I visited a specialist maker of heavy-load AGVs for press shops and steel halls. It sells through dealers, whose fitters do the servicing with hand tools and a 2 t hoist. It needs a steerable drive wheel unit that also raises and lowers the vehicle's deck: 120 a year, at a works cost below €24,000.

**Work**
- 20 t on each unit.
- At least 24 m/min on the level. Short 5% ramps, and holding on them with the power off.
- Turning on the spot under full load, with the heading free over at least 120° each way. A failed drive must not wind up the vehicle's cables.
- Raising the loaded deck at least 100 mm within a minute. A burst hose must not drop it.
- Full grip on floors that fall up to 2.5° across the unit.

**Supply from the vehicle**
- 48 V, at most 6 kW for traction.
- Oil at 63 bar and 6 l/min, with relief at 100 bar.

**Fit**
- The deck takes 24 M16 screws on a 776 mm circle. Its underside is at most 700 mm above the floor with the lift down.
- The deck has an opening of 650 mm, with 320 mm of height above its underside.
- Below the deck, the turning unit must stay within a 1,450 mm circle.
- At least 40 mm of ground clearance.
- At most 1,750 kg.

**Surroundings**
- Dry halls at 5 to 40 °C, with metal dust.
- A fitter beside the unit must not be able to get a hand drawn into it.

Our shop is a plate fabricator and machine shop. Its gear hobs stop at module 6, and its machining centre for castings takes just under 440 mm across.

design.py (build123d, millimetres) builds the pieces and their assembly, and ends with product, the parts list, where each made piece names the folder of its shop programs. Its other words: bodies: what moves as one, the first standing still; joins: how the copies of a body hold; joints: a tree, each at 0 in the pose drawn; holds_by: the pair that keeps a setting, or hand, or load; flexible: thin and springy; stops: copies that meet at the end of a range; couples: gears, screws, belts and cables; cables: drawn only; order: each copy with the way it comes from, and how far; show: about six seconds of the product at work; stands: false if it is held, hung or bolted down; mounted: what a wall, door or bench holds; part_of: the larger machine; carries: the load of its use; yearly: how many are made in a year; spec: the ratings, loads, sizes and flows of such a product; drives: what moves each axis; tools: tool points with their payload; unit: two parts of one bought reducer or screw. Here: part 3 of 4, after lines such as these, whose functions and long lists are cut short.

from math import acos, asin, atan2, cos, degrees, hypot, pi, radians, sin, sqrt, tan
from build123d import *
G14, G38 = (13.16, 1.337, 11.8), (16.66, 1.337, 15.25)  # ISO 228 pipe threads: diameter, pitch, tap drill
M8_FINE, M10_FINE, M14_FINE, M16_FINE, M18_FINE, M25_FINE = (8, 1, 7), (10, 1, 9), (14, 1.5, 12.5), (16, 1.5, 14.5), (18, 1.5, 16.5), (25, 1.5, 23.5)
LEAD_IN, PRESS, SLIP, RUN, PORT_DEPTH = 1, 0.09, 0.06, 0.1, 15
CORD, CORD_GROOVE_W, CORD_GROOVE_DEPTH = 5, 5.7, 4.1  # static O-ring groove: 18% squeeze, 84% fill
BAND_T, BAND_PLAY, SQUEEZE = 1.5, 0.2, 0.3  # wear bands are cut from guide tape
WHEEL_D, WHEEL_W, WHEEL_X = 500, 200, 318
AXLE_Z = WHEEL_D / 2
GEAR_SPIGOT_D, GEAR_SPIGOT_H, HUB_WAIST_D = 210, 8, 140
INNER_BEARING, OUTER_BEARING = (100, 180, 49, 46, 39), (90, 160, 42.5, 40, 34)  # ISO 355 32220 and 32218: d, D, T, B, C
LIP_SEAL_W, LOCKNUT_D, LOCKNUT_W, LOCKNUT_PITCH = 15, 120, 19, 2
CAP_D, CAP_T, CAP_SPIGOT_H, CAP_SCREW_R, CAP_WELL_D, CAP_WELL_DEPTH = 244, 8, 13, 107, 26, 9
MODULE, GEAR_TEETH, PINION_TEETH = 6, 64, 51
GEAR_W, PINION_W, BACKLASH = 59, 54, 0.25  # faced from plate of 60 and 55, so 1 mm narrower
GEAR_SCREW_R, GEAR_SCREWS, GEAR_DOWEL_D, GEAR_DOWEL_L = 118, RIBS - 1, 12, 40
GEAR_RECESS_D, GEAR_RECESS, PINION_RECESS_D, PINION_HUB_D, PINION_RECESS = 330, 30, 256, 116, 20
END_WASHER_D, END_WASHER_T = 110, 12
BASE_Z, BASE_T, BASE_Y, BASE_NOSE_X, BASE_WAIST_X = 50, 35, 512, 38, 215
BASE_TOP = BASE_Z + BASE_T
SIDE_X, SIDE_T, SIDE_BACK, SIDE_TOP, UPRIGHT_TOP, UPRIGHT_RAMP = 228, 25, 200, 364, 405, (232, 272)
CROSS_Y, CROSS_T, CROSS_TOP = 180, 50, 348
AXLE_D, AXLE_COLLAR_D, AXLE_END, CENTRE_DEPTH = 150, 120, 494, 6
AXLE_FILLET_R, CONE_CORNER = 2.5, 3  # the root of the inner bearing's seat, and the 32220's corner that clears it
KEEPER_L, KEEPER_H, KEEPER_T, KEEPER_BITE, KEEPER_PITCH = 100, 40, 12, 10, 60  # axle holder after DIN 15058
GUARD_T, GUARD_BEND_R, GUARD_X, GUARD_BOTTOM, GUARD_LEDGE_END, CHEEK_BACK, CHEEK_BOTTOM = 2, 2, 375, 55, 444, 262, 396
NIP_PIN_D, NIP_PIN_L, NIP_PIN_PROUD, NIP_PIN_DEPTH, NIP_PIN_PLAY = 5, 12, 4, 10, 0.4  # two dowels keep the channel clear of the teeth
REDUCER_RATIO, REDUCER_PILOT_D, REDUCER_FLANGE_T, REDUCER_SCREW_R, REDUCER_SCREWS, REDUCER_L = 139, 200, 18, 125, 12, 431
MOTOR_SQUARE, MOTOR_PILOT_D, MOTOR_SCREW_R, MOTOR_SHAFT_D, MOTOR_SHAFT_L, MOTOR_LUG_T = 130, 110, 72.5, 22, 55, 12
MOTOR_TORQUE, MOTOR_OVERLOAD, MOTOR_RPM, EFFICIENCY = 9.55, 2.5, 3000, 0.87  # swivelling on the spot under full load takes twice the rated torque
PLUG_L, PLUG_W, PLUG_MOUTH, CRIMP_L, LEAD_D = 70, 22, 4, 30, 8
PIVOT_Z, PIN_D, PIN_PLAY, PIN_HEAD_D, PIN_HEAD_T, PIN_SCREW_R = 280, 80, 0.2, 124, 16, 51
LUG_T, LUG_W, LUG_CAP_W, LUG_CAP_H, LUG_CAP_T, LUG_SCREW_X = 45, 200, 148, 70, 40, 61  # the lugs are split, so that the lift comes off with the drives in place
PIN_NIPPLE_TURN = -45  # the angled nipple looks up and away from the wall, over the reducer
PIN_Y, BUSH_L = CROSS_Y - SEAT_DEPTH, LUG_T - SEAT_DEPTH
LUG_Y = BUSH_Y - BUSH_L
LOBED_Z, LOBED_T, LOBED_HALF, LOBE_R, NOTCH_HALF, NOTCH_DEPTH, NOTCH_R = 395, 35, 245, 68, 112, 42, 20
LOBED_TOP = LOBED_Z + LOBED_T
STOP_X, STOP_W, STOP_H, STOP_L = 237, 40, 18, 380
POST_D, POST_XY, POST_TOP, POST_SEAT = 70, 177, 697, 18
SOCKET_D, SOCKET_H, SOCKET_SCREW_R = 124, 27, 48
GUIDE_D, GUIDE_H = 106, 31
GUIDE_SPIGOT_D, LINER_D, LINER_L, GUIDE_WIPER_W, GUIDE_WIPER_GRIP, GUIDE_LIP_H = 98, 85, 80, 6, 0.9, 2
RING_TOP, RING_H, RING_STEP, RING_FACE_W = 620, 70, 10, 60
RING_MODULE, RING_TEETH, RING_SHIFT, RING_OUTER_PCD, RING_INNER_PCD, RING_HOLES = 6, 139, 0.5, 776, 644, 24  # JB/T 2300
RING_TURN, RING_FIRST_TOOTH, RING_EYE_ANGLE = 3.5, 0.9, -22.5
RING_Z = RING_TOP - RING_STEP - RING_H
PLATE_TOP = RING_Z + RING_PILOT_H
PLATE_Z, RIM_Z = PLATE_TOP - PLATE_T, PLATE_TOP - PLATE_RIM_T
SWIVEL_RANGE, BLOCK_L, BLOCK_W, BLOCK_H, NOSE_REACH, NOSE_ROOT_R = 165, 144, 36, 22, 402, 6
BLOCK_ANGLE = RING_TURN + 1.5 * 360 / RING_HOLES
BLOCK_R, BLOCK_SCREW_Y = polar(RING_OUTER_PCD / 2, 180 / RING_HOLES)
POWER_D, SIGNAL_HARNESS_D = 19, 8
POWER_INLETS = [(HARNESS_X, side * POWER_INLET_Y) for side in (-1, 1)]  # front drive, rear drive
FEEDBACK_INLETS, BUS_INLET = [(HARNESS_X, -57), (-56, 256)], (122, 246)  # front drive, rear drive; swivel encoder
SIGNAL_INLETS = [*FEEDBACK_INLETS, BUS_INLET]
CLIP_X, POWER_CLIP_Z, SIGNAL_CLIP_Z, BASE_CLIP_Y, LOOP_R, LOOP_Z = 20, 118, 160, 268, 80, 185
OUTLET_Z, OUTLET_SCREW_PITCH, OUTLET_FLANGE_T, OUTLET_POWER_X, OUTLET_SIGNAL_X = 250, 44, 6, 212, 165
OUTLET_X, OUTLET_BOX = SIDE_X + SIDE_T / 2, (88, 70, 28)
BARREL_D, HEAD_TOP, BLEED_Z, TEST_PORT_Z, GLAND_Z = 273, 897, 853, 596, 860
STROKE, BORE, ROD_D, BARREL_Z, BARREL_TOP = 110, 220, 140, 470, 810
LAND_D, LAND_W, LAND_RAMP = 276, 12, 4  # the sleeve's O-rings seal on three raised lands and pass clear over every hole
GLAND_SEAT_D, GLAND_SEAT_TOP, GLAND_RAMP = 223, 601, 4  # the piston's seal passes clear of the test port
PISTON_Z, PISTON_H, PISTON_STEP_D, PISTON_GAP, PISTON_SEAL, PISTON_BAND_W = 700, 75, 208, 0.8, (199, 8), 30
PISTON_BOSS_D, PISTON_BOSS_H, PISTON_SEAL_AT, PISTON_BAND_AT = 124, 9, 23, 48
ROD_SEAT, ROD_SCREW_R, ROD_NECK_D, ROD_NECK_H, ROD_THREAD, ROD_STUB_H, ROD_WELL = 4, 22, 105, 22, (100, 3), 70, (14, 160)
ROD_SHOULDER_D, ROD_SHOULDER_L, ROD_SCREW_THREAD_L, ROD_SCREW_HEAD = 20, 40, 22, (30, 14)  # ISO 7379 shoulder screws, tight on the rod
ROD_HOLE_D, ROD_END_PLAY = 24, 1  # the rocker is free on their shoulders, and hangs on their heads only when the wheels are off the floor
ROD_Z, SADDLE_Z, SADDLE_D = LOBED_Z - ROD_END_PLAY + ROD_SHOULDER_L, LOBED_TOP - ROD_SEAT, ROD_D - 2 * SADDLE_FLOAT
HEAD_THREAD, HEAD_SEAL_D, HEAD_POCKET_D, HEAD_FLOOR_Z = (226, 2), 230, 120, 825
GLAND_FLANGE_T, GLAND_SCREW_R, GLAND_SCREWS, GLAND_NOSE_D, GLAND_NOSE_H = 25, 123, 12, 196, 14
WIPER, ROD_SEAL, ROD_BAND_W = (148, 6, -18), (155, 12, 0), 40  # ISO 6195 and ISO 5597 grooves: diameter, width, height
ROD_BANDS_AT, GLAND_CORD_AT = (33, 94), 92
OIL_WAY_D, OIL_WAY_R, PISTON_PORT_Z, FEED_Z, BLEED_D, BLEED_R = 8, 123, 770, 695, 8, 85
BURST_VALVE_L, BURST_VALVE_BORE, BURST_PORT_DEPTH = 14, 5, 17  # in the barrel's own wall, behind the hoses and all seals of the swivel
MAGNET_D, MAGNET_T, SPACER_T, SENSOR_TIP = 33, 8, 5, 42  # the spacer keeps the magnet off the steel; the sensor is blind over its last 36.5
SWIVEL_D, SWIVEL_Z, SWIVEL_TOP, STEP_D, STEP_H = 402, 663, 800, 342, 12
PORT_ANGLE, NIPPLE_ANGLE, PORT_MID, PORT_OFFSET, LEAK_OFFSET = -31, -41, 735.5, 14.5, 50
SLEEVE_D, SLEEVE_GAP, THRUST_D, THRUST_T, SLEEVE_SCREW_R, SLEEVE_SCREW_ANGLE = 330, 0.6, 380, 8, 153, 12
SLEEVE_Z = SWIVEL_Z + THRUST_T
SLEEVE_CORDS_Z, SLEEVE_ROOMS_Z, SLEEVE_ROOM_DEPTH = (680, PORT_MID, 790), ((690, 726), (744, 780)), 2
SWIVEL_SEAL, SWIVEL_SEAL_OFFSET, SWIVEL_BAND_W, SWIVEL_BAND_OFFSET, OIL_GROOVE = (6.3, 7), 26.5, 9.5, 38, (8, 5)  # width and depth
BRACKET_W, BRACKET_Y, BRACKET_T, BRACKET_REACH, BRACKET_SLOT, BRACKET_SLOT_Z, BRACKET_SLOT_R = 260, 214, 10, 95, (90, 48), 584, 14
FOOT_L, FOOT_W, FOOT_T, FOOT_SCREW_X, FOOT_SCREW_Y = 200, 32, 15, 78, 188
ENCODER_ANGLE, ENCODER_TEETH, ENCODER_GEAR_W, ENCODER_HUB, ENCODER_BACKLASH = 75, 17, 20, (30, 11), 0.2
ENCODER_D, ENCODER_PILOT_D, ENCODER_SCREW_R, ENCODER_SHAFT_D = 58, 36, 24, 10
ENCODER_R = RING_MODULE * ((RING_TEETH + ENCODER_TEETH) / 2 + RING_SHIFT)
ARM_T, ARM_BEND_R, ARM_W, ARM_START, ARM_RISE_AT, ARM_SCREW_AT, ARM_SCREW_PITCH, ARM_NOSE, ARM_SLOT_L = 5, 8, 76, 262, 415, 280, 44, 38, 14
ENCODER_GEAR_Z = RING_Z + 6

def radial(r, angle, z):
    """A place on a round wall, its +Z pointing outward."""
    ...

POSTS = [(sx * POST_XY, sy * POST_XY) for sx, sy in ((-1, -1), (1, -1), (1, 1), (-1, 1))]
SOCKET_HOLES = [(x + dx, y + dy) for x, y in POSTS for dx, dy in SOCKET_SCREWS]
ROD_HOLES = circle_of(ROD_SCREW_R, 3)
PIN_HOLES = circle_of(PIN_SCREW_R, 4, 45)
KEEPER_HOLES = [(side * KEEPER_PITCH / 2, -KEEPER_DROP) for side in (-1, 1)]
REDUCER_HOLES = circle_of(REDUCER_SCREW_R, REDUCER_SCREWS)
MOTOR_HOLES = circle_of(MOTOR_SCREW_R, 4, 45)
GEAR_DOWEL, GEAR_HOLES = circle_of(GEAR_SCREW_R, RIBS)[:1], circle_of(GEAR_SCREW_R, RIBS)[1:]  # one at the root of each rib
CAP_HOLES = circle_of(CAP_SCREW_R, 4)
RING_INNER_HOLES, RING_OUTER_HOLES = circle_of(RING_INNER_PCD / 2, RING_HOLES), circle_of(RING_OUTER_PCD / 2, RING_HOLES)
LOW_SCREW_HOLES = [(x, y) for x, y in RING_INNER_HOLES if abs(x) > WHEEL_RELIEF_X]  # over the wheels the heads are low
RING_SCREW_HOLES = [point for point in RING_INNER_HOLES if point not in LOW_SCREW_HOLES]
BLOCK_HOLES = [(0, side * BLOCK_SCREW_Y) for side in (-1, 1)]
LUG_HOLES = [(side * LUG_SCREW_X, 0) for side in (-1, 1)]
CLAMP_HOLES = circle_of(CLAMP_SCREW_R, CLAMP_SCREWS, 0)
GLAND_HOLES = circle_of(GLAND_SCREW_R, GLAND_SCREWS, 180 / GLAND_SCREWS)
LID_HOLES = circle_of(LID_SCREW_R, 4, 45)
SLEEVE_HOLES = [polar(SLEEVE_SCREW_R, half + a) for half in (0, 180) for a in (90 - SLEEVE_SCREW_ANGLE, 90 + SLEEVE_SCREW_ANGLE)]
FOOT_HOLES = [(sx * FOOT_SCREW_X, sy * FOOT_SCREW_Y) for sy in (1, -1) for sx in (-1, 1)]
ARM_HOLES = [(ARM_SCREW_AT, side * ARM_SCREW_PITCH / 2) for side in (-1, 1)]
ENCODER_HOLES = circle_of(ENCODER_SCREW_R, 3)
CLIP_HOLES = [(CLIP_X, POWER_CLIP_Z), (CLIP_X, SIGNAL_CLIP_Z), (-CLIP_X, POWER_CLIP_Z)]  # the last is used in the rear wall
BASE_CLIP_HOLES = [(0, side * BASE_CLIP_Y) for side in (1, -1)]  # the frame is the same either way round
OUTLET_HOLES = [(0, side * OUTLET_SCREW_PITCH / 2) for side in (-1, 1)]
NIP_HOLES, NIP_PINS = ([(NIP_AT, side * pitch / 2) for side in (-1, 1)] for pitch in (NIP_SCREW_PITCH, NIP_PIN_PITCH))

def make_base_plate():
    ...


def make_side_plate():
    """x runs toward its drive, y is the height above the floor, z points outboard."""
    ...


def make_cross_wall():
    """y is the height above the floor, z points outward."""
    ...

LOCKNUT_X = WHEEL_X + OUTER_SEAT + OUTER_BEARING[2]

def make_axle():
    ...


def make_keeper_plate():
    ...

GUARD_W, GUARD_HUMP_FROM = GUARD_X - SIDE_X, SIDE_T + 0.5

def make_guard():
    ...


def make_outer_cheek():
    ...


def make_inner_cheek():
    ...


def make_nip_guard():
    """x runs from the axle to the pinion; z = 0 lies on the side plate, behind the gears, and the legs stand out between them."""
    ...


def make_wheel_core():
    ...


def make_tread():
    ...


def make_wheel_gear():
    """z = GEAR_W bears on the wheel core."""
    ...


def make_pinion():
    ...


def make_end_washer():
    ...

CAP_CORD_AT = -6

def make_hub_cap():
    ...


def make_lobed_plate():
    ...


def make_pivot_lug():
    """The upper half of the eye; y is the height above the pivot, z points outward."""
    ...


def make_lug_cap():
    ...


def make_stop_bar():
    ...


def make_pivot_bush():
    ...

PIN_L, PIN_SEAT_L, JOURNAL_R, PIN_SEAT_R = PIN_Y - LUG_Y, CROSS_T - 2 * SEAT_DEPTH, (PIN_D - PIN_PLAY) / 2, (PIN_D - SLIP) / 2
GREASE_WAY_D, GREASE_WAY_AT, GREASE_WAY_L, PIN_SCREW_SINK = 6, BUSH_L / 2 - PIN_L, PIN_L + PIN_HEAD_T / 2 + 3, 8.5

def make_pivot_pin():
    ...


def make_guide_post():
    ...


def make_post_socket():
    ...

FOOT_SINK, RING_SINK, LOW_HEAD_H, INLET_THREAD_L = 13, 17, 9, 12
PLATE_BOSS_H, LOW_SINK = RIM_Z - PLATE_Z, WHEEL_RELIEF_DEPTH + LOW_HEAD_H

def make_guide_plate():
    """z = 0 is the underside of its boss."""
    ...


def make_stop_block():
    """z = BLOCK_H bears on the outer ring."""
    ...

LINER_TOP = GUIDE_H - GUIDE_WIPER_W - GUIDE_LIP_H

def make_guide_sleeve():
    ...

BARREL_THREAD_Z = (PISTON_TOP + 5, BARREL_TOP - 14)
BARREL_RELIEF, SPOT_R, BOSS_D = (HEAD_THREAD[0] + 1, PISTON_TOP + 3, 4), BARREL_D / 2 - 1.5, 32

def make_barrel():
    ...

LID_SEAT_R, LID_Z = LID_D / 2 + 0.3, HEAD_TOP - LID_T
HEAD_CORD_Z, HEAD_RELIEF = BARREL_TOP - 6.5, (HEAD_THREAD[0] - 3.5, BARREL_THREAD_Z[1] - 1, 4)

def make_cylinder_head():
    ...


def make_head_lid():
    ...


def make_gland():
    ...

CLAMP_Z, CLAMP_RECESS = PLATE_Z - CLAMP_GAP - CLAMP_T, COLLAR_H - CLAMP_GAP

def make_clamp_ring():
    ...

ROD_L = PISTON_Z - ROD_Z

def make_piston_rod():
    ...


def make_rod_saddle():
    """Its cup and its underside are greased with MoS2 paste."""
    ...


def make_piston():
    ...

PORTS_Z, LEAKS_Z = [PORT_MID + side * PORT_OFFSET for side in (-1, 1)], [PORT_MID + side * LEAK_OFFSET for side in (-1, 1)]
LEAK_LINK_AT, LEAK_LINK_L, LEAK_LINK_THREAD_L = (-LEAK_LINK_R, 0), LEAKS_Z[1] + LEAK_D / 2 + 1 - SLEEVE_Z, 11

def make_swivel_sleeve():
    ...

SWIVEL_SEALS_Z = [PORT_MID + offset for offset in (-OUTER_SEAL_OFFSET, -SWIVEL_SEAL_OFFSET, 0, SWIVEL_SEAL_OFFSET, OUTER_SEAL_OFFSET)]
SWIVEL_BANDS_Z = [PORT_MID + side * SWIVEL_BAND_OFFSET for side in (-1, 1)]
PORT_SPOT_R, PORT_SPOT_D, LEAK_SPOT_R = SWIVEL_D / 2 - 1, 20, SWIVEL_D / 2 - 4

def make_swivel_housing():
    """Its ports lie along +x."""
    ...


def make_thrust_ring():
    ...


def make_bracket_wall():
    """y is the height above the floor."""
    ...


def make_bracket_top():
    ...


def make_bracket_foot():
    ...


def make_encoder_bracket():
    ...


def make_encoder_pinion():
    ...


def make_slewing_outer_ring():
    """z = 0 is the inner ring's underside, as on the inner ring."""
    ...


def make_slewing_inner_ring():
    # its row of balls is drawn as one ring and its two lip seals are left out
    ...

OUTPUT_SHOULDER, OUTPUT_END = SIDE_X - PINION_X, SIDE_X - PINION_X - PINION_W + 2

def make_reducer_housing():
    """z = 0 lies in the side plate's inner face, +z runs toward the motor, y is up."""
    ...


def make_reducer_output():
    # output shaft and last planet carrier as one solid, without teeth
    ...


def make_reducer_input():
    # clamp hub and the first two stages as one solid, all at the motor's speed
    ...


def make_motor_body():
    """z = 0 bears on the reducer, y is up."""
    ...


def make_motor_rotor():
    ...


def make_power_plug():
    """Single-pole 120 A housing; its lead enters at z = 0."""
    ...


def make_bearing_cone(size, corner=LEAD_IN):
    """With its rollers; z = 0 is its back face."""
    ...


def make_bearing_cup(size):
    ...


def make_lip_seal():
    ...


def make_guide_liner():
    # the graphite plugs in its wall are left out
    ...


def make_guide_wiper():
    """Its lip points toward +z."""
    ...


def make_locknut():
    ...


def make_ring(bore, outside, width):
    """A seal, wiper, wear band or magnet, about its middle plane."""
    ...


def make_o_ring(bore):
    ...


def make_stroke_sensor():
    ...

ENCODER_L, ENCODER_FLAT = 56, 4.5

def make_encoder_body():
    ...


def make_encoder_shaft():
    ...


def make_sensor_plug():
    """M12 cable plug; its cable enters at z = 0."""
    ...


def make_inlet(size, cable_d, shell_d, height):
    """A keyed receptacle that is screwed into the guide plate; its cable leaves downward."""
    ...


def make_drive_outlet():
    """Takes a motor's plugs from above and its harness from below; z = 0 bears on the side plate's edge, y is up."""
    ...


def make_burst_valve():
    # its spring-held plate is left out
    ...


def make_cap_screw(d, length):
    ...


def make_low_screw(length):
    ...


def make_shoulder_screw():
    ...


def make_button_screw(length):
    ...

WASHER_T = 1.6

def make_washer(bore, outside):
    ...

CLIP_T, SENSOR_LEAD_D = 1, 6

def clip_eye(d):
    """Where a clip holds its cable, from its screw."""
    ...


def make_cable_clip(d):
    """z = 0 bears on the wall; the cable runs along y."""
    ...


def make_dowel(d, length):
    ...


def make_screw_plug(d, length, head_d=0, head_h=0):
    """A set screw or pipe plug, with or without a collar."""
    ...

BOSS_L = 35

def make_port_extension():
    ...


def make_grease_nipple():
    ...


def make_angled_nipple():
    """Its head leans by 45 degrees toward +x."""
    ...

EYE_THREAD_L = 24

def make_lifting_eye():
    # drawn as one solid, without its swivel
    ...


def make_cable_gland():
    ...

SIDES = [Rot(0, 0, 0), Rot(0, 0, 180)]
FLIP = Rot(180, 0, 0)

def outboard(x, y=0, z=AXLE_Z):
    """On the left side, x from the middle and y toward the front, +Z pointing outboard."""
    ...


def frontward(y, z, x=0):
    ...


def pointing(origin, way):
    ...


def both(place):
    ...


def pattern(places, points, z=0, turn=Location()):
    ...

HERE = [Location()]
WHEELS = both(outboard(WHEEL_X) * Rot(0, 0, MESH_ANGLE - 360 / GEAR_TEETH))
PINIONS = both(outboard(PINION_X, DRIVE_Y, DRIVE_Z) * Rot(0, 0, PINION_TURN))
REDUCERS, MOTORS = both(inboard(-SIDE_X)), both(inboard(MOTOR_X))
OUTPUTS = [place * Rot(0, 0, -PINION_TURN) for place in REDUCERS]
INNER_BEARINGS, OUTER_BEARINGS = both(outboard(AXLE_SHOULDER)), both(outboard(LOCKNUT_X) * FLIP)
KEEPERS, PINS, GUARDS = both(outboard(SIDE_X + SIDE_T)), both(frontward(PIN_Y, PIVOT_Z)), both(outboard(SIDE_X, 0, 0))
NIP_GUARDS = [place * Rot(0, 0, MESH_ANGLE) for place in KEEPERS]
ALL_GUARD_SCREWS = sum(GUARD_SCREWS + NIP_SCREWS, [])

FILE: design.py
RING, HOUSING, ARM = Pos(0, 0, RING_Z) * Rot(0, 0, RING_TURN), Rot(0, 0, PORT_ANGLE), Rot(0, 0, ENCODER_ANGLE)
LIFTING_EYES = [RING * Rot(0, 0, angle) * Pos(RING_OUTER_PCD / 2, 0, RING_STEP + RING_H) for angle in (45, 135, 225, 315)]  # in four of the deck's holes
RING_TOOTH_LEAD = (RING_TURN + RING_FIRST_TOOTH - ENCODER_ANGLE) % (360 / RING_TEETH)
ENCODER_TURN = Rot(0, 0, 180 - RING_TOOTH_LEAD * RING_TEETH / ENCODER_TEETH + 180 / ENCODER_TEETH)
ENCODER = ARM * Pos(ENCODER_R, 0, RING_Z - ARM_T)
BLOCK, LUGS = Rot(0, 0, BLOCK_ANGLE) * Pos(BLOCK_R, 0, RING_Z + RING_STEP - BLOCK_H), both(frontward(LUG_Y, PIVOT_Z))
GUIDES, OUTLETS = pattern(HERE, POSTS, PLATE_TOP), both(frontward(SIDE_BACK, OUTLET_Z, OUTLET_X))
FRONT_CLIP, SIGNAL_CLIP, REAR_CLIP = (frontward(CROSS_Y - CROSS_T, z, x) * FLIP * Rot(0, 0, -90) for x, z in CLIP_HOLES)
POWER_CLIPS = [FRONT_CLIP, SIDES[1] * REAR_CLIP, Pos(*BASE_CLIP_HOLES[0], BASE_TOP) * Rot(0, 0, -90)]  # inside each cross wall, and behind the rear one
ENCODER_GEAR = ARM * Pos(ENCODER_R, 0, ENCODER_GEAR_Z) * ENCODER_TURN


# Cable ways
def run_of(body, points, turn=Location()):
    spots = [(turn * Pos(*p)).position for p in points]
    return [[body, list(p), list((b - a).normalized())] for a, p, b in zip(spots[:1] + spots, spots, spots[1:] + spots[-1:])]


def end_of(points):
    """The place of the plug on a cable's last straight."""
    return pointing(points[-1], Vector(points[-1]) - Vector(points[-2]))


def crimped(points):
    """The lead with its end in the plug."""
    return [*points, tuple((end_of(points) * Pos(0, 0, CRIMP_L)).position)]


PHASE_LEADS = {"red": [(356, -346, 348), (378, -346, 357), (402, -349, 354), (424, -356, 342), (448, -366, 336), (466, -390, 340), (454, -413, 352), (432, -400, 364), (412, -381, 369), (393, -367, 366), (378, -368, 365)],
               "yellow": [(356, -332, 348), (378, -332, 357), (402, -335, 357), (424, -345, 355), (445, -365, 358), (470, -398, 366), (476, -432, 362), (448, -442, 365), (428, -408, 372), (412, -381, 377), (393, -347, 390), (380, -338, 396)],
               "blue": [(356, -318, 348), (378, -318, 357), (402, -319, 354), (424, -323, 342), (446, -332, 334), (464, -354, 346), (460, -378, 366), (438, -386, 372), (417, -376, 373), (398, -364, 381), (380, -361, 388), (366, -364, 390)]}
COIL = Plane(origin=(238, -394, 361), x_dir=(0.83, 0.56, 0), z_dir=(0.26, -0.385, 0.885))
COIL_R, COIL_TURNS, SIGNAL_D = 66, 7, 5.5


def coil_point(k):
    """Eight points a turn; the turns lie round each other as a hank."""
    lay = radians(k * 360 / 8 / COIL_TURNS * 2)
    return tuple(COIL.from_local_coords((*polar(COIL_R + 9 * cos(lay) + k / 14, 10 + 45 * k), 6 * sin(lay))))


ENCODER_LEAD = [(464, -358, 314), (463, -355, 330), (448, -335, 358), (412, -308, 378), (365, -305, 384), (322, -332, 374), *[coil_point(k) for k in range(1, 8 * COIL_TURNS + 3)],
                (150, -362, 410), (92, -372, 426), (20, -362, 440), (-16, -338, 448), (-6, -310, 450), (55, -318, 440), (120, -335, 420), (160, -348, 388), (180, -358, 360), (198, -366, 348), (215, -373, 346)]
BRAKE_LEAD = [(343, -345, 338), (325, -348, 338), (270, -352, 342), (222, -385, 356), (205, -428, 372), (238, -452, 370), (285, -425, 386), (322, -378, 412), (338, -358, 428)]
HANK_X, HANK_Z, HANK_L, HANK_R = -222, 840, 36, 21


def hank_loop(k):
    """One oblong turn of the stroke sensor's spare cable, leaning a little more each time."""
    lean = radians(35 * k)
    return [(HANK_X + along, -12 + across * sin(lean), HANK_Z + across * cos(lean) + 0.08 * along) for along, across in
            ((0, HANK_R - 5), (-HANK_L, HANK_R), (-HANK_L - HANK_R - 2 * k, 0), (-HANK_L, -HANK_R), (0, 5 - HANK_R), (HANK_L - 4, -HANK_R), (HANK_L + HANK_R - 4, 0), (HANK_L - 4, HANK_R))]


STROKE_LEAD = [(-19, 0, GLAND_Z), (-80, 0, GLAND_Z), (-165, 0, GLAND_Z), (-190, -4, GLAND_Z + 2), *[p for k in range(4) for p in hank_loop(k)],
               *[(HANK_X + 12 - 0.9 * k, -12 + 23 * sin(radians(60 * k + 180)), HANK_Z + 23 * cos(radians(60 * k + 180))) for k in range(23)], (-215, 35, 846), (-185, 62, 842), (-160, 85, 838), (-148, 98, 836)]
INLET_Z, OUTLET_ENTRY_Y, OUTLET_ENTRY_Z = PLATE_TOP - INLET_THREAD_L, SIDE_BACK + OUTLET_BOX[2] / 2, OUTLET_Z - OUTLET_BOX[1] / 2
SWIVEL_LEAD = [*[tuple((ARM * Pos(*p)).position) for p in ((ENCODER_R, -ENCODER_D / 2, 492), (ENCODER_R - 4, -48, 491), (ENCODER_R - 40, -68, 485), (350, -64, 464), (300, -57, 447), (276, -55, 452))],
               *[(*BUS_INLET, z) for z in (PLATE_Z - 8, PLATE_Z + 10, INLET_Z)]]
TIES = [Location(COIL) * Rot(0, 0, angle) * Pos(COIL_R + 2, 0, 0) * Rot(90, 0, 0) for angle in (100, -50)]
TWIST_TIE = [tuple((pointing((414, -379, 373), (-1, 1, 0)) * Pos(*polar(10, 45 * k), k / 4 - 1)).position) for k in range(10)]  # a string wound round the phase leads


def from_inlet(point, *onward):
    return [(*point, INLET_Z), (*point, PLATE_Z + 10), (*point, PLATE_Z - 8), *onward]


def into_outlet(x, side):
    return [(side * x, -side * OUTLET_ENTRY_Y, z) for z in (OUTLET_ENTRY_Z - 6, OUTLET_ENTRY_Z)]


def through_clip(place, d):
    return sorted(tuple((place * Pos(*clip_eye(d)) * Pos(0, y, 0)).position) for y in (-6, 6))


# Each harness hangs from the carrier and rises to the frame; the loop between the two has the slack for lift and rock.
# The power cables have their loops inside the frame, where they have room to flex. From its clip the rear one lies still:
# out through the cross wall's window, back along the base plate and up to its outlet.
POWER_LOOPS = [from_inlet((x, y), (x, y, 370), (x, y, 270), (x, y + side, 225), *[(x + LOOP_R + dx, y + side * (2 + 3 * k), LOOP_Z + dz) for k in range(4) for dx, dz in [polar(LOOP_R, 180 + 30 * k)]],
                          (x + 1.5 * LOOP_R, y + side * 15, LOOP_Z - LOOP_R + 7)) for side, (x, y) in zip((-1, 1), POWER_INLETS)]
FRONT_RUN = [(60, -119, 140), (94, -118, 143), (121, -125, 144), (144, -141, 144), (167, -166, 144), (189, -190, 151), (206, -207, 174)]
REAR_RUN = [(50, 119, 139), (78, 118, 142), (106, 119, 144), (136, 131, 144), (158, 155, 144), (165, 186, 143), (156, 217, 138), (134, 239, 129), (104, 248, 118), (72, 249, 106), (39, 249, 98),
            *through_clip(POWER_CLIPS[2], POWER_D)[::-1], (-40, 247, 96), (-75, 241, 96), (-110, 233, 96), (-143, 225, 97), (-176, 219, 106), (-201, 215, 130), (-211, 214, 163), (-212, 214, 190)]
HARNESS = [(POWER_D, POWER_LOOPS[0], [*through_clip(POWER_CLIPS[0], POWER_D), *FRONT_RUN, *into_outlet(OUTLET_POWER_X, 1)]),
           (SIGNAL_HARNESS_D, from_inlet(SIGNAL_INLETS[0], (-178, -72, 425), (-174, -78, 300), (-170, -88, 240), (-168, -96, 185), (-167, -99, 165)),
            [*through_clip(SIGNAL_CLIP, SIGNAL_HARNESS_D), (60, -123, 176), (92, -124, 175), (116, -142, 173), (138, -178, 170), (157, -205, 180), *into_outlet(OUTLET_SIGNAL_X, 1)]),
           (POWER_D, POWER_LOOPS[1], [*through_clip(POWER_CLIPS[1], POWER_D), *REAR_RUN, *into_outlet(OUTLET_POWER_X, -1)]),
           (SIGNAL_HARNESS_D, from_inlet(SIGNAL_INLETS[1], (-60, 243, 420), (-70, 215, 335), (-72, 211, 280), (-72, 203, 220), (-72, 200, 178), (-86, 202, 145), (-118, 207, 132)), into_outlet(OUTLET_SIGNAL_X, -1))]

if __name__ == "__main__":
    base_plate, side_plate, cross_wall, axle, keeper_plate = make_base_plate(), make_side_plate(), make_cross_wall(), make_axle(), make_keeper_plate()
    wheel_core, tread, wheel_gear, hub_cap, pinion, end_washer = make_wheel_core(), make_tread(), make_wheel_gear(), make_hub_cap(), make_pinion(), make_end_washer()
    pivot_lug, lug_cap, stop_bar, pivot_bush, pivot_pin = make_pivot_lug(), make_lug_cap(), make_stop_bar(), make_pivot_bush(), make_pivot_pin()
    guide_post, post_socket, guide_sleeve, guide_liner, guide_wiper = make_guide_post(), make_post_socket(), make_guide_sleeve(), make_guide_liner(), make_guide_wiper()
    bracket_wall, bracket_top, bracket_foot = make_bracket_wall(), make_bracket_top(), make_bracket_foot()
    reducer_housing, reducer_output, reducer_input, motor_body, motor_rotor = make_reducer_housing(), make_reducer_output(), make_reducer_input(), make_motor_body(), make_motor_rotor()
    inner_cone, inner_cup, outer_cone, outer_cup = make_bearing_cone(INNER_BEARING, CONE_CORNER), make_bearing_cup(INNER_BEARING), make_bearing_cone(OUTER_BEARING), make_bearing_cup(OUTER_BEARING)
    lip_seal, locknut, dowel, power_plug, sensor_plug = make_lip_seal(), make_locknut(), make_dowel(GEAR_DOWEL_D, GEAR_DOWEL_L), make_power_plug(), make_sensor_plug()
    nipple, lifting_eye, washer, button_screw, port_plug = make_grease_nipple(), make_lifting_eye(), make_washer(6.4, 12), make_button_screw(20), make_screw_plug(G14[0], 12, 18, 3)
    m16x60, m16x40, m12x100, m12x50, m12x35 = (make_cap_screw(*size) for size in ((16, 60), (16, 40), (12, 100), (12, 50), (12, 35)))
    m10x60, m10x35, m8x25, m6x16, m4x10 = (make_cap_screw(*size) for size in ((10, 60), (10, 35), (8, 25), (6, 16), (4, 10)))
    rod_band, piston_band = make_ring(ROD_D, ROD_D + 2 * BAND_T, ROD_BAND_W), make_ring(BORE - 2 * BAND_T, BORE - RUN, PISTON_BAND_W)
    swivel_band, swivel_seal = make_ring(SLEEVE_D + RUN, SLEEVE_D + 2 * BAND_T, SWIVEL_BAND_W), make_ring(SLEEVE_D - SQUEEZE, SLEEVE_D + 2 * SWIVEL_SEAL[1] + 5 * SQUEEZE, SWIVEL_SEAL[0] - BAND_PLAY)
    grease_plug, bracket_washer, low_screw, power_clip = make_screw_plug(M10_FINE[0], 8), make_washer(8.4, 16), make_low_screw(40), make_cable_clip(POWER_D)
    power_inlet, signal_inlet, drive_outlet = make_inlet(M25_FINE, POWER_D, 40, 42), make_inlet(M16_FINE, SIGNAL_HARNESS_D, 14, 18), make_drive_outlet()
    sleeve_cord, cap_cord, cable_tie = make_o_ring(LAND_D - 1), make_o_ring(OUTER_BEARING[1] - 9), make_ring(27, 29.4, 3.5)
    shoulder_screw, guard_dowel, angled_nipple = make_shoulder_screw(), make_dowel(NIP_PIN_D, NIP_PIN_L), make_angled_nipple()
    guard, outer_cheek, inner_cheek, nip_guard = make_guard(), make_outer_cheek(), make_inner_cheek(), make_nip_guard()

    assembly = Compound(children=[
        RING * make_slewing_outer_ring(),  # Slewing outer ring-1
        *[place * lifting_eye for place in LIFTING_EYES],  # Lifting eye
        BLOCK * make_stop_block(),  # Stop block-1
        *[place * low_screw for place in pattern([BLOCK], BLOCK_HOLES, LOW_HEAD_H, FLIP)],  # Block screw
        HOUSING * make_swivel_housing(),  # Swivel housing-1
        *[Pos(0, 0, z) * swivel_seal for z in SWIVEL_SEALS_Z],  # Rotary seal
        *[Pos(0, 0, z) * swivel_band for z in SWIVEL_BANDS_Z],  # Swivel wear band
        *[HOUSING * radial(LEAK_SPOT_R, 0, z) * port_plug for z in LEAKS_Z],  # Leak plug
        radial(SWIVEL_D / 2, NIPPLE_ANGLE, LEAKS_Z[1]) * nipple,  # Swivel grease nipple-1

        Pos(0, 0, RING_Z) * make_slewing_inner_ring(),  # Slewing inner ring-1
        Pos(0, 0, PLATE_Z) * make_guide_plate(),  # Guide plate-1
        *[place * m16x60 for place in pattern(HERE, RING_SCREW_HOLES, RIM_Z + RING_SINK, FLIP)],  # Ring screw
        *[place * low_screw for place in pattern(HERE, LOW_SCREW_HOLES, RIM_Z + LOW_SINK, FLIP)],  # Low ring screw
        *[place * guide_sleeve for place in GUIDES],  # Guide sleeve
        *[place * Pos(0, 0, LINER_TOP - LINER_L) * guide_liner for place in GUIDES],  # Guide liner
        *[place * end * guide_wiper for end in (Pos(0, 0, GUIDE_H - GUIDE_WIPER_W), Pos(0, 0, LINER_TOP - LINER_L) * FLIP) for place in GUIDES],  # Guide wiper
        Location() * make_barrel(),  # Barrel-1
        radial(BARREL_D / 2 - 0.5, 0, PISTON_PORT_Z) * make_burst_valve(),  # Burst valve-1
        Location() * make_cylinder_head(),  # Cylinder head-1
        Pos(0, 0, HEAD_CORD_Z) * make_o_ring(HEAD_SEAL_D - 9),  # Head O-ring-1
        Pos(0, 0, LID_Z) * make_head_lid(),  # Head lid-1
        *[place * m6x16 for place in pattern(HERE, LID_HOLES, HEAD_TOP)],  # Lid screw
        Pos(0, 0, HEAD_FLOOR_Z) * make_stroke_sensor(),  # Stroke sensor-1
        radial(SPOT_R, 180, GLAND_Z) * make_cable_gland(),  # Cable gland-1
        radial(SPOT_R, 0, BLEED_Z) * make_screw_plug(G38[0], 12, 28, 13),  # Bleed plug-1
        radial(SPOT_R, 0, TEST_PORT_Z) * make_port_extension(),  # Port extension-1
        radial(SPOT_R + BOSS_L, 0, TEST_PORT_Z) * port_plug,  # Test plug-1
        Pos(OIL_WAY_R, 0, BARREL_Z + 1) * FLIP * make_screw_plug(M14_FINE[0], 10),  # Oil way plug-1
        Pos(0, 0, BARREL_Z) * make_gland(),  # Gland-1
        Pos(0, 0, BARREL_Z + GLAND_CORD_AT) * make_o_ring(GLAND_SEAT_D - 9),  # Gland O-ring-1
        Pos(0, 0, BARREL_Z + WIPER[2]) * make_ring(ROD_D - 2 * SQUEEZE, WIPER[0] + SQUEEZE, WIPER[1]),  # Wiper-1
        Pos(0, 0, BARREL_Z + ROD_SEAL[2]) * make_ring(ROD_D - 3 * SQUEEZE, ROD_SEAL[0] + 4 * SQUEEZE, ROD_SEAL[1]),  # Rod seal-1
        *[Pos(0, 0, BARREL_Z + z) * rod_band for z in ROD_BANDS_AT],  # Rod wear band
        *[place * m12x35 for place in pattern(HERE, GLAND_HOLES, BARREL_Z - GLAND_FLANGE_T + 13, FLIP)],  # Gland screw
        Pos(0, 0, CLAMP_Z) * make_clamp_ring(),  # Clamp ring-1
        *[place * m16x60 for place in pattern(HERE, CLAMP_HOLES, CLAMP_Z, FLIP)],  # Clamp screw
        Location() * make_swivel_sleeve(),  # Swivel sleeve-1
        *[Pos(0, 0, z) * sleeve_cord for z in SLEEVE_CORDS_Z],  # Sleeve O-ring
        Pos(*LEAK_LINK_AT, SLEEVE_Z + 0.5) * FLIP * grease_plug,  # Leak way plug-1
        Pos(0, 0, SWIVEL_Z) * make_thrust_ring(),  # Thrust ring-1
        *[place * bracket_wall for place in both(frontward(BRACKET_Y - BRACKET_T, 0))],  # Bracket wall
        *[place * bracket_top for place in both(Pos(0, 0, SWIVEL_Z - BRACKET_T) * SIDES[1])],  # Bracket top
        *[place * bracket_foot for place in both(Pos(0, -FOOT_SCREW_Y, PLATE_TOP))],  # Bracket foot
        *[place * m10x35 for place in pattern(HERE, SLEEVE_HOLES, SWIVEL_Z - BRACKET_T, FLIP)],  # Sleeve screw
        *[place * m10x60 for place in pattern(HERE, FOOT_HOLES, PLATE_Z + FOOT_SINK, FLIP)],  # Foot screw
        ARM * make_encoder_bracket(),  # Encoder bracket-1
        *[place * bracket_washer for place in pattern([ARM], ARM_HOLES, PLATE_Z - ARM_T, FLIP)],  # Bracket washer
        *[place * m8x25 for place in pattern([ARM], ARM_HOLES, PLATE_Z - ARM_T - WASHER_T, FLIP)],  # Bracket screw
        *[place * power_inlet for place in pattern(HERE, POWER_INLETS, PLATE_TOP)],  # Power inlet
        *[place * signal_inlet for place in pattern(HERE, FEEDBACK_INLETS, PLATE_TOP)],  # Signal inlet
        Pos(*BUS_INLET, PLATE_TOP) * signal_inlet,  # Bus inlet-1
        ENCODER * make_encoder_body(),  # Swivel encoder-1
        *[place * m4x10 for place in pattern([ENCODER], ENCODER_HOLES, ARM_T)],  # Encoder screw
        ENCODER * ENCODER_TURN * make_encoder_shaft(),  # Encoder shaft-1
        ENCODER_GEAR * make_encoder_pinion(),  # Encoder pinion-1
        ENCODER_GEAR * radial(ENCODER_FLAT + 10, 0, ENCODER_HUB[1] / 2 - 0.5) * make_screw_plug(5, 10),  # Set screw-1
        end_of(STROKE_LEAD) * sensor_plug,  # Sensor plug-1

        Pos(0, 0, LOBED_Z) * make_lobed_plate(),  # Lobed plate-1
        *[place * pivot_lug for place in LUGS],  # Pivot lug
        *[place * lug_cap for place in LUGS],  # Lug cap
        *[place * Location((x, -LUG_CAP_H, LUG_CAP_T / 2), (90, 0, 0)) * m12x100 for place in LUGS for x, _ in LUG_HOLES],  # Lug screw
        *[place * Pos(0, 0, BUSH_L) * pivot_bush for place in LUGS],  # Pivot bush
        *[place * stop_bar for place in both(frontward(0, LOBED_Z - STOP_H / 2, STOP_W / 2 - STOP_X))],  # Stop bar
        *[place * guide_post for place in pattern(HERE, POSTS, LOBED_TOP - POST_SEAT)],  # Guide post
        *[place * post_socket for place in pattern(HERE, POSTS, LOBED_TOP)],  # Post socket
        *[place * m16x40 for place in pattern(HERE, POSTS, LOBED_Z, FLIP)],  # Post screw
        *[place * m10x35 for place in pattern(HERE, SOCKET_HOLES, LOBED_TOP + SOCKET_H - 11)],  # Socket screw
        Pos(0, 0, ROD_Z) * make_piston_rod(),  # Piston rod-1
        Pos(0, 0, SADDLE_Z) * make_rod_saddle(),  # Rod saddle-1
        *[place * shoulder_screw for place in pattern(HERE, ROD_HOLES, LOBED_Z - ROD_END_PLAY, FLIP)],  # Rod screw
        Pos(0, 0, PISTON_Z + ROD_NECK_H / 2) * make_o_ring(ROD_NECK_D - 9),  # Rod O-ring-1
        Pos(0, 0, PISTON_Z + ROD_STUB_H - MAGNET_T / 2) * make_ring(ROD_WELL[0], MAGNET_D, MAGNET_T),  # Position magnet-1
        Pos(0, 0, PISTON_Z + ROD_STUB_H - MAGNET_T - SPACER_T / 2) * make_ring(ROD_WELL[0], MAGNET_D, SPACER_T),  # Spacer-1
        Pos(0, 0, PISTON_Z) * make_piston(),  # Piston-1
        Pos(0, 0, PISTON_Z + PISTON_SEAL_AT) * make_ring(PISTON_SEAL[0] - 7 * SQUEEZE, BORE + SQUEEZE, PISTON_SEAL[1]),  # Piston seal-1
        Pos(0, 0, PISTON_Z + PISTON_BAND_AT) * piston_band,  # Piston wear band-1

        Pos(0, 0, BASE_Z) * base_plate,  # Base plate-1
        *[place * side_plate for place in both(outboard(SIDE_X, 0, 0))],  # Side plate
        *[place * cross_wall for place in both(frontward(CROSS_Y - CROSS_T, 0))],  # Cross wall
        outboard(0) * axle,  # Axle-1
        *[place * keeper_plate for place in KEEPERS],  # Keeper plate
        *[place * m12x35 for place in pattern(KEEPERS, KEEPER_HOLES, KEEPER_T)],  # Keeper screw
        *[place * pivot_pin for place in PINS],  # Pivot pin
        *[place * m8x25 for place in pattern(PINS, PIN_HOLES, PIN_HEAD_T - PIN_SCREW_SINK)],  # Pin screw
        *[place * radial(PIN_HEAD_D / 2, 0, PIN_HEAD_T / 2) * Rot(0, 0, PIN_NIPPLE_TURN) * angled_nipple for place in PINS],  # Pin grease nipple
        *[place * Pos(0, 0, 0.5 - PIN_L) * FLIP * grease_plug for place in PINS],  # Grease way plug
        *[place * inner_cone for place in INNER_BEARINGS],  # Inner bearing cone
        *[place * outer_cone for place in OUTER_BEARINGS],  # Outer bearing cone
        *[place * locknut for place in both(outboard(LOCKNUT_X))],  # Locknut
        *[place * reducer_housing for place in REDUCERS],  # Reducer housing

        *[place * m12x35 for place in pattern(REDUCERS, REDUCER_HOLES, REDUCER_FLANGE_T)],  # Reducer screw
        *[place * motor_body for place in MOTORS],  # Motor stator
        *[place * m8x25 for place in pattern(MOTORS, MOTOR_HOLES, MOTOR_LUG_T)],  # Motor screw
        *[place * power_plug for place in both(end_of(PHASE_LEADS["red"]))],  # Red plug
        *[place * power_plug for place in both(end_of(PHASE_LEADS["yellow"]))],  # Yellow plug
        *[place * power_plug for place in both(end_of(PHASE_LEADS["blue"]))],  # Blue plug
        *[place * sensor_plug for place in both(end_of(ENCODER_LEAD))],  # Encoder plug
        *[place * cable_tie for tie in TIES for place in both(tie)],  # Cable tie
        *[place * drive_outlet for place in OUTLETS],  # Drive outlet
        *[place * m6x16 for place in pattern(OUTLETS, OUTLET_HOLES, OUTLET_FLANGE_T)],  # Outlet screw
        *[place * power_clip for place in POWER_CLIPS],  # Power clip
        SIGNAL_CLIP * make_cable_clip(SIGNAL_HARNESS_D),  # Signal clip-1
        *[place * Pos(0, 0, 2 * CLIP_T) * m6x16 for place in (*POWER_CLIPS, SIGNAL_CLIP)],  # Clip screw
        *[place * guard for place in GUARDS],  # Guard
        *[place * Pos(0, 0, GUARD_W - GUARD_T) * outer_cheek for place in GUARDS],  # Outer cheek
        *[place * Pos(0, 0, GUARD_HUMP_FROM) * inner_cheek for place in GUARDS],  # Inner cheek
        *[place * nip_guard for place in NIP_GUARDS],  # Nip guard
        *[place * guard_dowel for place in pattern(NIP_GUARDS, NIP_PINS, NIP_PIN_PROUD - NIP_PIN_L)],  # Guard dowel
        *[place * washer for place in ALL_GUARD_SCREWS],  # Guard washer
        *[place * Pos(0, 0, WASHER_T) * button_screw for place in ALL_GUARD_SCREWS],  # Guard screw

        *[place * wheel_core for place in WHEELS],  # Wheel core
        *[place * tread for place in WHEELS],  # Tread
        *[place * Pos(0, 0, -GEAR_W) * wheel_gear for place in WHEELS],  # Wheel gear
        *[place * m12x50 for place in pattern(WHEELS, GEAR_HOLES, GEAR_RECESS - GEAR_W, FLIP)],  # Gear screw
        *[place * dowel for place in pattern(WHEELS, GEAR_DOWEL, -GEAR_DOWEL_L / 2)],  # Gear dowel
        *[place * inner_cup for place in INNER_BEARINGS],  # Inner bearing cup
        *[place * outer_cup for place in OUTER_BEARINGS],  # Outer bearing cup
        *[place * Pos(0, 0, -GEAR_SPIGOT_H) * lip_seal for place in WHEELS],  # Hub seal
        *[place * Pos(0, 0, WHEEL_W) * hub_cap for place in WHEELS],  # Hub cap
        *[place * Pos(0, 0, WHEEL_W + CAP_CORD_AT) * cap_cord for place in WHEELS],  # Cap O-ring
        *[place * button_screw for place in pattern(WHEELS, CAP_HOLES, WHEEL_W + CAP_T)],  # Cap screw
        *[place * Pos(0, 0, WHEEL_W + CAP_T - CAP_WELL_DEPTH) * nipple for place in WHEELS],  # Hub grease nipple
        *[place * pinion for place in PINIONS],  # Pinion
        *[place * reducer_output for place in OUTPUTS],  # Reducer output
        *[place * Pos(0, 0, PINION_W) * end_washer for place in PINIONS],  # End washer
        *[place * Pos(0, 0, PINION_W + END_WASHER_T) * m16x40 for place in PINIONS],  # Pinion screw
        *[place * reducer_input for place in REDUCERS],  # Reducer input
        *[place * motor_rotor for place in MOTORS],  # Motor rotor
    ])


def copies(name, count, side=1):
    """The names of a piece's copies; for the second side they count on."""
    return [f"{name}-{count * (side - 1) + k + 1}" for k in range(count)]


def one(side, *names):
    return [f"{name}-{side}" for name in names]


def made(name, material, finish, **more):
    return {name: {"folder": name.lower().replace(" ", "_"), "material": material, "finish": finish, **more}}


def bought(name, sold_as, finish=None, **more):
    return {name: {"bought": sold_as, **({"finish": finish} if finish else {}), **more}}


def thread(male, size, z_from, z_to, points=((0, 0),)):
    return [{"male": male, "d": size[0], "pitch": size[1], "from": [x, y, z_from], "to": [x, y, z_to]} for x, y in points]


def put(names, way=None, travel=None, **more):
    return {"put": [names] if isinstance(names, str) else names, **({"from": list(way), "travel": travel} if way else {}), **more}


SILVER, BLACK, BLUE, WHEEL_BLUE, RED = "#b9b5ab paint", "#17171a paint", "#0a6fd0 paint", "#1458a8 paint", "#9c1c22 paint"
S355, C45, CRMO, BRONZE = "structural steel S355", "steel C45", "alloy steel 42CrMo4", "phosphor bronze"
SLEWING_RING = "slewing ring bearing 011.30.710, four-point contact ball, sealed, external gear m6 z139"
REDUCER = f"planetary reducer 307 L3, three stages, ratio {REDUCER_RATIO}:1, 9000 N m, splined shaft 10 x 72 x 82, clamp hub for a 130 servo"
MOTOR = "servo motor 130 frame 48 V 3 kW 3000 rpm 9.55 N m with 2500-line encoder and 24 V 20 N m spring brake"
SWIVEL_ENCODER = "absolute multi-turn encoder 58 mm, CANopen, 24 V 2 W"
NIPPLE = dict(sold_as="grease nipple DIN 71412 A M8x1", grams=4, threads=thread(True, M8_FINE, 0, -5.5))
PORT_PLUG = dict(sold_as="screw plug DIN 908 G1/4 with seal", material="mild steel S235", threads=thread(True, G14, 0, -12))
WAY_PLUG = dict(sold_as="taper pipe plug DIN 906 M10x1", finish="zinc steel", material="mild steel S235", threads=thread(True, M10_FINE, 0, -8))
LOW_SCREW = dict(sold_as="low-head socket screw DIN 7984 M16 x 40 with thread lock", finish="blackened steel", material=CRMO, threads=thread(True, (16, 2), 0, -40))
M12_INLET = dict(finish="zinc steel", grams=25, threads=thread(True, M16_FINE, 0, -INLET_THREAD_L))
ABOVE, BELOW = (0, 0, 1), (0, 0, -1)
SIDE_NAMES = {1: "left", 2: "right"}
WHEEL_TORQUE = round(MOTOR_TORQUE * REDUCER_RATIO * GEAR_TEETH / PINION_TEETH * EFFICIENCY, -1)
WHEEL_SPEED = round(MOTOR_RPM * 6 / REDUCER_RATIO * PINION_TEETH / GEAR_TEETH)
QUARTER_TURN = round(90 * (WHEEL_X + WHEEL_W / 2) / AXLE_Z)  # what each wheel rolls to swivel the unit by 90 degrees


def way_out(side):
    return (-1 if side == 1 else 1, 0, 0)


def way_in(side):
    return way_out(3 - side)


def way_front(side):
    return (0, -1 if side == 1 else 1, 0)


def side_point(side, x, y, z):
    return list((SIDES[side - 1] * outboard(x, y, z)).position)


def flange_screw_way(side, behind, up):
    """Out of its hole, over or under the reducer's neck, and away to the front."""
    round_neck = [[0, 0, (REDUCER_SCREW_R if up >= 0 else -REDUCER_SCREW_R) - up]] if behind > 1 else []
    return [[36 * v for v in way_in(side)], *round_neck, [400 * v for v in way_front(side)]]


def motor_screw_way(side, behind, up):
    """Out of its hole, out of the flute, and away to the front."""
    return [[30 * v for v in way_in(side)], [0, -0.6 * behind * way_front(side)[1], 0.6 * up], [300 * v for v in way_front(side)]]


def guard_screw_steps(places, way):
    numbers = [ALL_GUARD_SCREWS.index(place) + 1 for place in places]
    return [put([f"Guard washer-{k}" for k in numbers], way, 10), put([f"Guard screw-{k}" for k in numbers], way, 30)]


def drive_steps(side):
    """Reducer, pinion, wheel and motor of one side."""
    out, inward = way_out(side), way_in(side)
    return [
        put(one(side, "Reducer housing", "Reducer output", "Reducer input"), inward, 110),
        *[put(name, path=flange_screw_way(side, *point)) for point, name in sorted(zip(REDUCER_HOLES, copies("Reducer screw", REDUCER_SCREWS, side)), reverse=True)],
        put(f"Drive outlet-{side}", path=[[5 * v for v in way_front(side)], [0, 0, -120], [400 * v for v in way_front(side)]]), put(copies("Outlet screw", 2, side), way_front(side), 20),
        put(f"Pinion-{side}", out, 80), put(f"End washer-{side}", out, 30), put(f"Pinion screw-{side}", out, 50),
        {"group": f"wheel {side}", "steps": [put(f"Wheel core-{side}"), put(f"Tread-{side}", in_place="poured"), put(one(side, "Inner bearing cup", "Inner bearing cone"), inward, 90), put(f"Hub seal-{side}", inward, 30),
                                             put(f"Gear dowel-{side}", inward, 30), put(f"Wheel gear-{side}", inward, 40), put(copies("Gear screw", GEAR_SCREWS, side), inward, 90)]},
        put(f"@wheel {side}", out, 260),
        put(one(side, "Outer bearing cup", "Outer bearing cone"), out, 100), put(f"Locknut-{side}", out, 60),
        {"group": f"cap {side}", "steps": [put(f"Hub cap-{side}"), put(f"Cap O-ring-{side}", in_place="opened"), put(f"Hub grease nipple-{side}", out, 20)]},
        put(f"@cap {side}", out, 30), put(copies("Cap screw", 4, side), out, 25),
        put(one(side, "Motor stator", "Motor rotor"), inward, 70),
        *[put(name, path=motor_screw_way(side, *point)) for point, name in sorted(zip(MOTOR_HOLES, copies("Motor screw", 4, side)), reverse=True)],
        *[put(f"{colour} plug-{side}", ABOVE, 40) for colour in ("Red", "Blue", "Yellow", "Encoder")], put([f"Cable tie-{side + 2 * k}" for k in range(len(TIES))], in_place="tied"),
    ]


product = {
    "name": "Heavy AGV differential-steer drive wheel unit with hydraulic lift",
    "yearly": 120,
    "part_of": "heavy-load AGV",
    "stands": False,
    # The outer ring is bolted under the deck by 24 M16. The oil swivel's housing rides on its sleeve, and the vehicle's torque arm only keeps it from turning
    "mounted": ["Slewing outer ring-1", "Swivel housing-1"],
    "pieces": {
        **made("Base plate", S355, SILVER), **made("Side plate", S355, "#4a4644 paint"), **made("Cross wall", S355, "#8a8682 paint"),
        **made("Axle", CRMO, "steel", threads=thread(True, (OUTER_BEARING[0], LOCKNUT_PITCH), AXLE_END, LOCKNUT_X - 2) + thread(True, (OUTER_BEARING[0], LOCKNUT_PITCH), -AXLE_END, 2 - LOCKNUT_X)),
        **made("Keeper plate", S355, "zinc steel"),
        **made("Guard", "steel DC01", BLACK), **made("Outer cheek", "steel DC01", BLACK), **made("Inner cheek", "steel DC01", BLACK),
        **made("Nip guard", "steel DC01", BLACK),
        **made("Wheel core", "ductile iron", WHEEL_BLUE), **made("Tread", "rubber", "#e2e35c plastic"),
        **made("Wheel gear", CRMO, "steel"), **made("Pinion", CRMO, "steel"), **made("End washer", S355, "zinc steel"), **made("Hub cap", C45, RED),
        **made("Lobed plate", S355, SILVER), **made("Pivot lug", S355, SILVER), **made("Lug cap", S355, SILVER), **made("Stop bar", S355, SILVER), **made("Pivot bush", BRONZE, "bronze"), **made("Pivot pin", CRMO, "#8a8682 paint"),
        **made("Guide post", "hardened shaft steel", "chrome"), **made("Post socket", C45, "steel"),
        **made("Guide plate", S355, SILVER), **made("Guide sleeve", C45, "steel"), **made("Stop block", S355, "zinc steel"),
        **made("Barrel", S355, BLUE, threads=thread(False, HEAD_THREAD, *BARREL_THREAD_Z[::-1])), **made("Cylinder head", C45, BLUE, threads=thread(True, HEAD_THREAD, BARREL_THREAD_Z[0], BARREL_THREAD_Z[1] - 3)),
        **made("Head lid", S355, BLUE), **made("Gland", C45, BLUE), **made("Clamp ring", S355, BLUE), **made("Rod saddle", BRONZE, "bronze"),
        **made("Piston rod", C45, "chrome", threads=thread(True, ROD_THREAD, ROD_L + ROD_STUB_H, ROD_L + ROD_NECK_H + 6)), **made("Piston", C45, "steel", threads=thread(False, ROD_THREAD, ROD_NECK_H + 2, PISTON_H)),
        **made("Swivel sleeve", C45, "blackened steel"), **made("Swivel housing", C45, "blackened steel"), **made("Thrust ring", BRONZE, "bronze"),
        **made("Bracket wall", S355, SILVER), **made("Bracket top", S355, SILVER), **made("Bracket foot", S355, SILVER),
        **made("Encoder bracket", S355, "zinc steel"), **made("Encoder pinion", C45, "blackened steel"),

        **bought("Slewing outer ring", SLEWING_RING, "steel", material=CRMO, threads=thread(False, (16, 2), RING_STEP + RING_H, RING_STEP, RING_OUTER_HOLES)
                 + thread(False, (10, 1.5), RING_STEP + RING_H, RING_STEP + RING_H - 22, [polar(RING_OUTER_PCD / 2, RING_EYE_ANGLE)])),
        **bought("Slewing inner ring", SLEWING_RING, "steel", material=CRMO, threads=thread(False, (16, 2), 0, RING_H - 6, RING_INNER_HOLES)),
        **bought("Reducer housing", REDUCER, BLACK, material="ductile iron", grams=58000, threads=thread(False, (8, 1.25), REDUCER_L, REDUCER_L - 20, MOTOR_HOLES)),
        **bought("Reducer output", REDUCER, "steel", material=CRMO, grams=27000, threads=thread(False, (16, 2), OUTPUT_END, OUTPUT_END + 36)),
        **bought("Reducer input", REDUCER, "steel", material=CRMO, grams=9000),
        **bought("Motor stator", MOTOR, "#1d1b1f paint", material="aluminium A380", grams=10500), **bought("Motor rotor", MOTOR, "steel", material=C45, grams=4500),
        **bought("Swivel encoder", SWIVEL_ENCODER, "aluminium", grams=320, threads=thread(False, (4, 0.7), 0, -8, ENCODER_HOLES)), **bought("Encoder shaft", SWIVEL_ENCODER, "stainless steel", grams=30),
        **bought("Stroke sensor", "magnetostrictive position sensor, 110 mm stroke, 35 MPa, CANopen, 24 V 2 W", "stainless steel", grams=450, threads=thread(True, M18_FINE, 0, -15)),
        **bought("Position magnet", "ring magnet 33 x 14 x 8 for a position sensor", "black plastic", grams=14), **bought("Spacer", "spacer ring 33 x 14 x 5", "aluminium", material="aluminium 6061-T6"),
        **{name: {"bought": f"tapered roller bearing {size}", "finish": "steel", "material": "bearing steel 100Cr6", "grams": grams} for name, size, grams in
           (("Inner bearing cone", "32220 (100 x 180 x 49)", 3300), ("Inner bearing cup", "32220 (100 x 180 x 49)", 1700), ("Outer bearing cone", "32218 (90 x 160 x 42.5)", 2250), ("Outer bearing cup", "32218 (90 x 160 x 42.5)", 1150))},
        **bought("Locknut", "self-locking shaft locknut KMK 18 M90x2", "steel", material=C45, threads=thread(False, (OUTER_BEARING[0], LOCKNUT_PITCH), 0, LOCKNUT_W)),
        **bought("Guide liner", "self-lubricating bronze bush with graphite plugs 70 x 85 x 80", "bronze", material=BRONZE),
        **bought("Guide wiper", "steel-cased wiper seal 70 x 85 x 6", "black rubber", material="rubber NBR", grams=30),
        **bought("Burst valve", "hose burst valve, G1/4 insert, 350 bar, shuts above 12 l/min", "steel", material=C45, threads=thread(True, G14, 0, -BURST_VALVE_L)),
        **bought("Hub seal", "radial lip seal DIN 3760 150 x 180 x 15", "black rubber", material="rubber NBR", grams=170),
        **bought("Piston seal", "piston seal ISO 7425 220 x 199 x 8", "#2e7d5b plastic", material="TPU"), **bought("Rod seal", "rod seal ISO 5597 140 x 155 x 12", "#2e7d5b plastic", material="TPU"),
        **bought("Wiper", "rod wiper seal ISO 6195 140 x 148 x 6", "#2e7d5b plastic", material="TPU"), **bought("Rotary seal", "rotary seal 330 x 344 x 6", "#2e7d5b plastic", material="TPU"),
        **{name: {"bought": f"wear band of fabric-phenolic guide tape {size}, 100 MPa", "finish": "#8a5a2b plastic", "material": "phenolic laminate", "flexible": True} for name, size in
           (("Piston wear band", "220 x 30 x 1.5"), ("Rod wear band", "140 x 40 x 1.5"))},
        **bought("Swivel wear band", "wear band of bronze-filled PTFE guide tape 330 x 9.5 x 1.5", "#8a5a2b plastic", material="PTFE", flexible=True),
        **{name: {"bought": f"ORING {bore}x{CORD} 90 Shore A", "material": "rubber NBR"} for name, bore in
           (("Head O-ring", HEAD_SEAL_D - 9), ("Gland O-ring", GLAND_SEAT_D - 9), ("Rod O-ring", ROD_NECK_D - 9), ("Sleeve O-ring", LAND_D - 1))},
        **bought("Cap O-ring", f"ORING {OUTER_BEARING[1] - 9}x{CORD}", material="rubber NBR"),
        # These lift the whole unit, on slings of at least 0.8 m, and come out before the deck goes on. The M10 eyes that lift the slewing ring and the oil swivel stay in the shop.
        **bought("Lifting eye", "swivel lifting eye M16 x 24, 1.5 t in every direction", RED, material=CRMO, threads=thread(True, (16, 2), 0, -EYE_THREAD_L)),
        **bought("Swivel grease nipple", finish="brass", **NIPPLE), **bought("Hub grease nipple", finish=RED, **NIPPLE),
        **bought("Pin grease nipple", "grease nipple DIN 71412 B M8x1, 45 degrees", "brass", grams=9, threads=NIPPLE["threads"]),  # its taper thread is tightened to its direction
        **bought("Leak plug", finish="zinc steel", **PORT_PLUG), **bought("Test plug", finish=BLUE, **PORT_PLUG),  # the vehicle's drain line takes the place of the upper leak plug; the lower stays, since the posts pass close by it
        **bought("Bleed plug", "bleed plug G3/8 with seal", BLUE, material="mild steel S235", threads=thread(True, G38, 0, -12)),
        **bought("Port extension", "hydraulic port extension G3/8 to G1/4 with seal", BLUE, material="mild steel S235", threads=thread(True, G38, 0, -12) + thread(False, G14, BOSS_L, BOSS_L - 14)),
        **bought("Oil way plug", "taper pipe plug DIN 906 M14x1.5", "zinc steel", material="mild steel S235", threads=thread(True, M14_FINE, 0, -10)),
        **bought("Grease way plug", **WAY_PLUG), **bought("Leak way plug", **WAY_PLUG),
        **bought("Power inlet", "keyed power receptacle, three 120 A and two brake contacts, M25 x 1.5 with cable clamp", "zinc steel", grams=260, threads=thread(True, M25_FINE, 0, -INLET_THREAD_L)),
        # The 24 V plug of the swivel encoder's bus does not go into the 5 V inlets of the motors' encoders.
        **bought("Signal inlet", "M12 panel receptacle, A-coded, 12 pins, M16 x 1.5 with cable clamp", **M12_INLET),
        **bought("Bus inlet", "M12 panel receptacle, A-coded, 5 pins, M16 x 1.5 with cable clamp", **M12_INLET),  # CiA 303-1
        **bought("Drive outlet", "modular connector housing with three 120 A poles, brake terminals, M12 socket and cable clamps", "black plastic", material="PC V0", grams=240),
        **bought("Power clip", "P-clip for 19 mm cable, M6", "zinc steel", material="steel DC01"), **bought("Signal clip", "P-clip for 8 mm cable, M6", "zinc steel", material="steel DC01"),
        **bought("Low ring screw", **LOW_SCREW), **bought("Block screw", **LOW_SCREW),
        **bought("Rod screw", "shoulder screw ISO 7379 20 x 40, M16, with thread lock", "blackened steel", material=CRMO, threads=thread(True, (16, 2), -ROD_SHOULDER_L, -ROD_SHOULDER_L - ROD_SCREW_THREAD_L)),
        **bought("Encoder plug", "M12 cable plug, A-coded, 12 pins, 1.5 A", "black plastic", grams=25),
        **bought("Cable gland", "GLAND M16"), **bought("Sensor plug", "M12 cable plug, A-coded, 5 pins, 4 A", "black plastic", grams=25), **bought("Cable tie", "cable tie 100 x 3.5", "white plastic", material="PA6"),
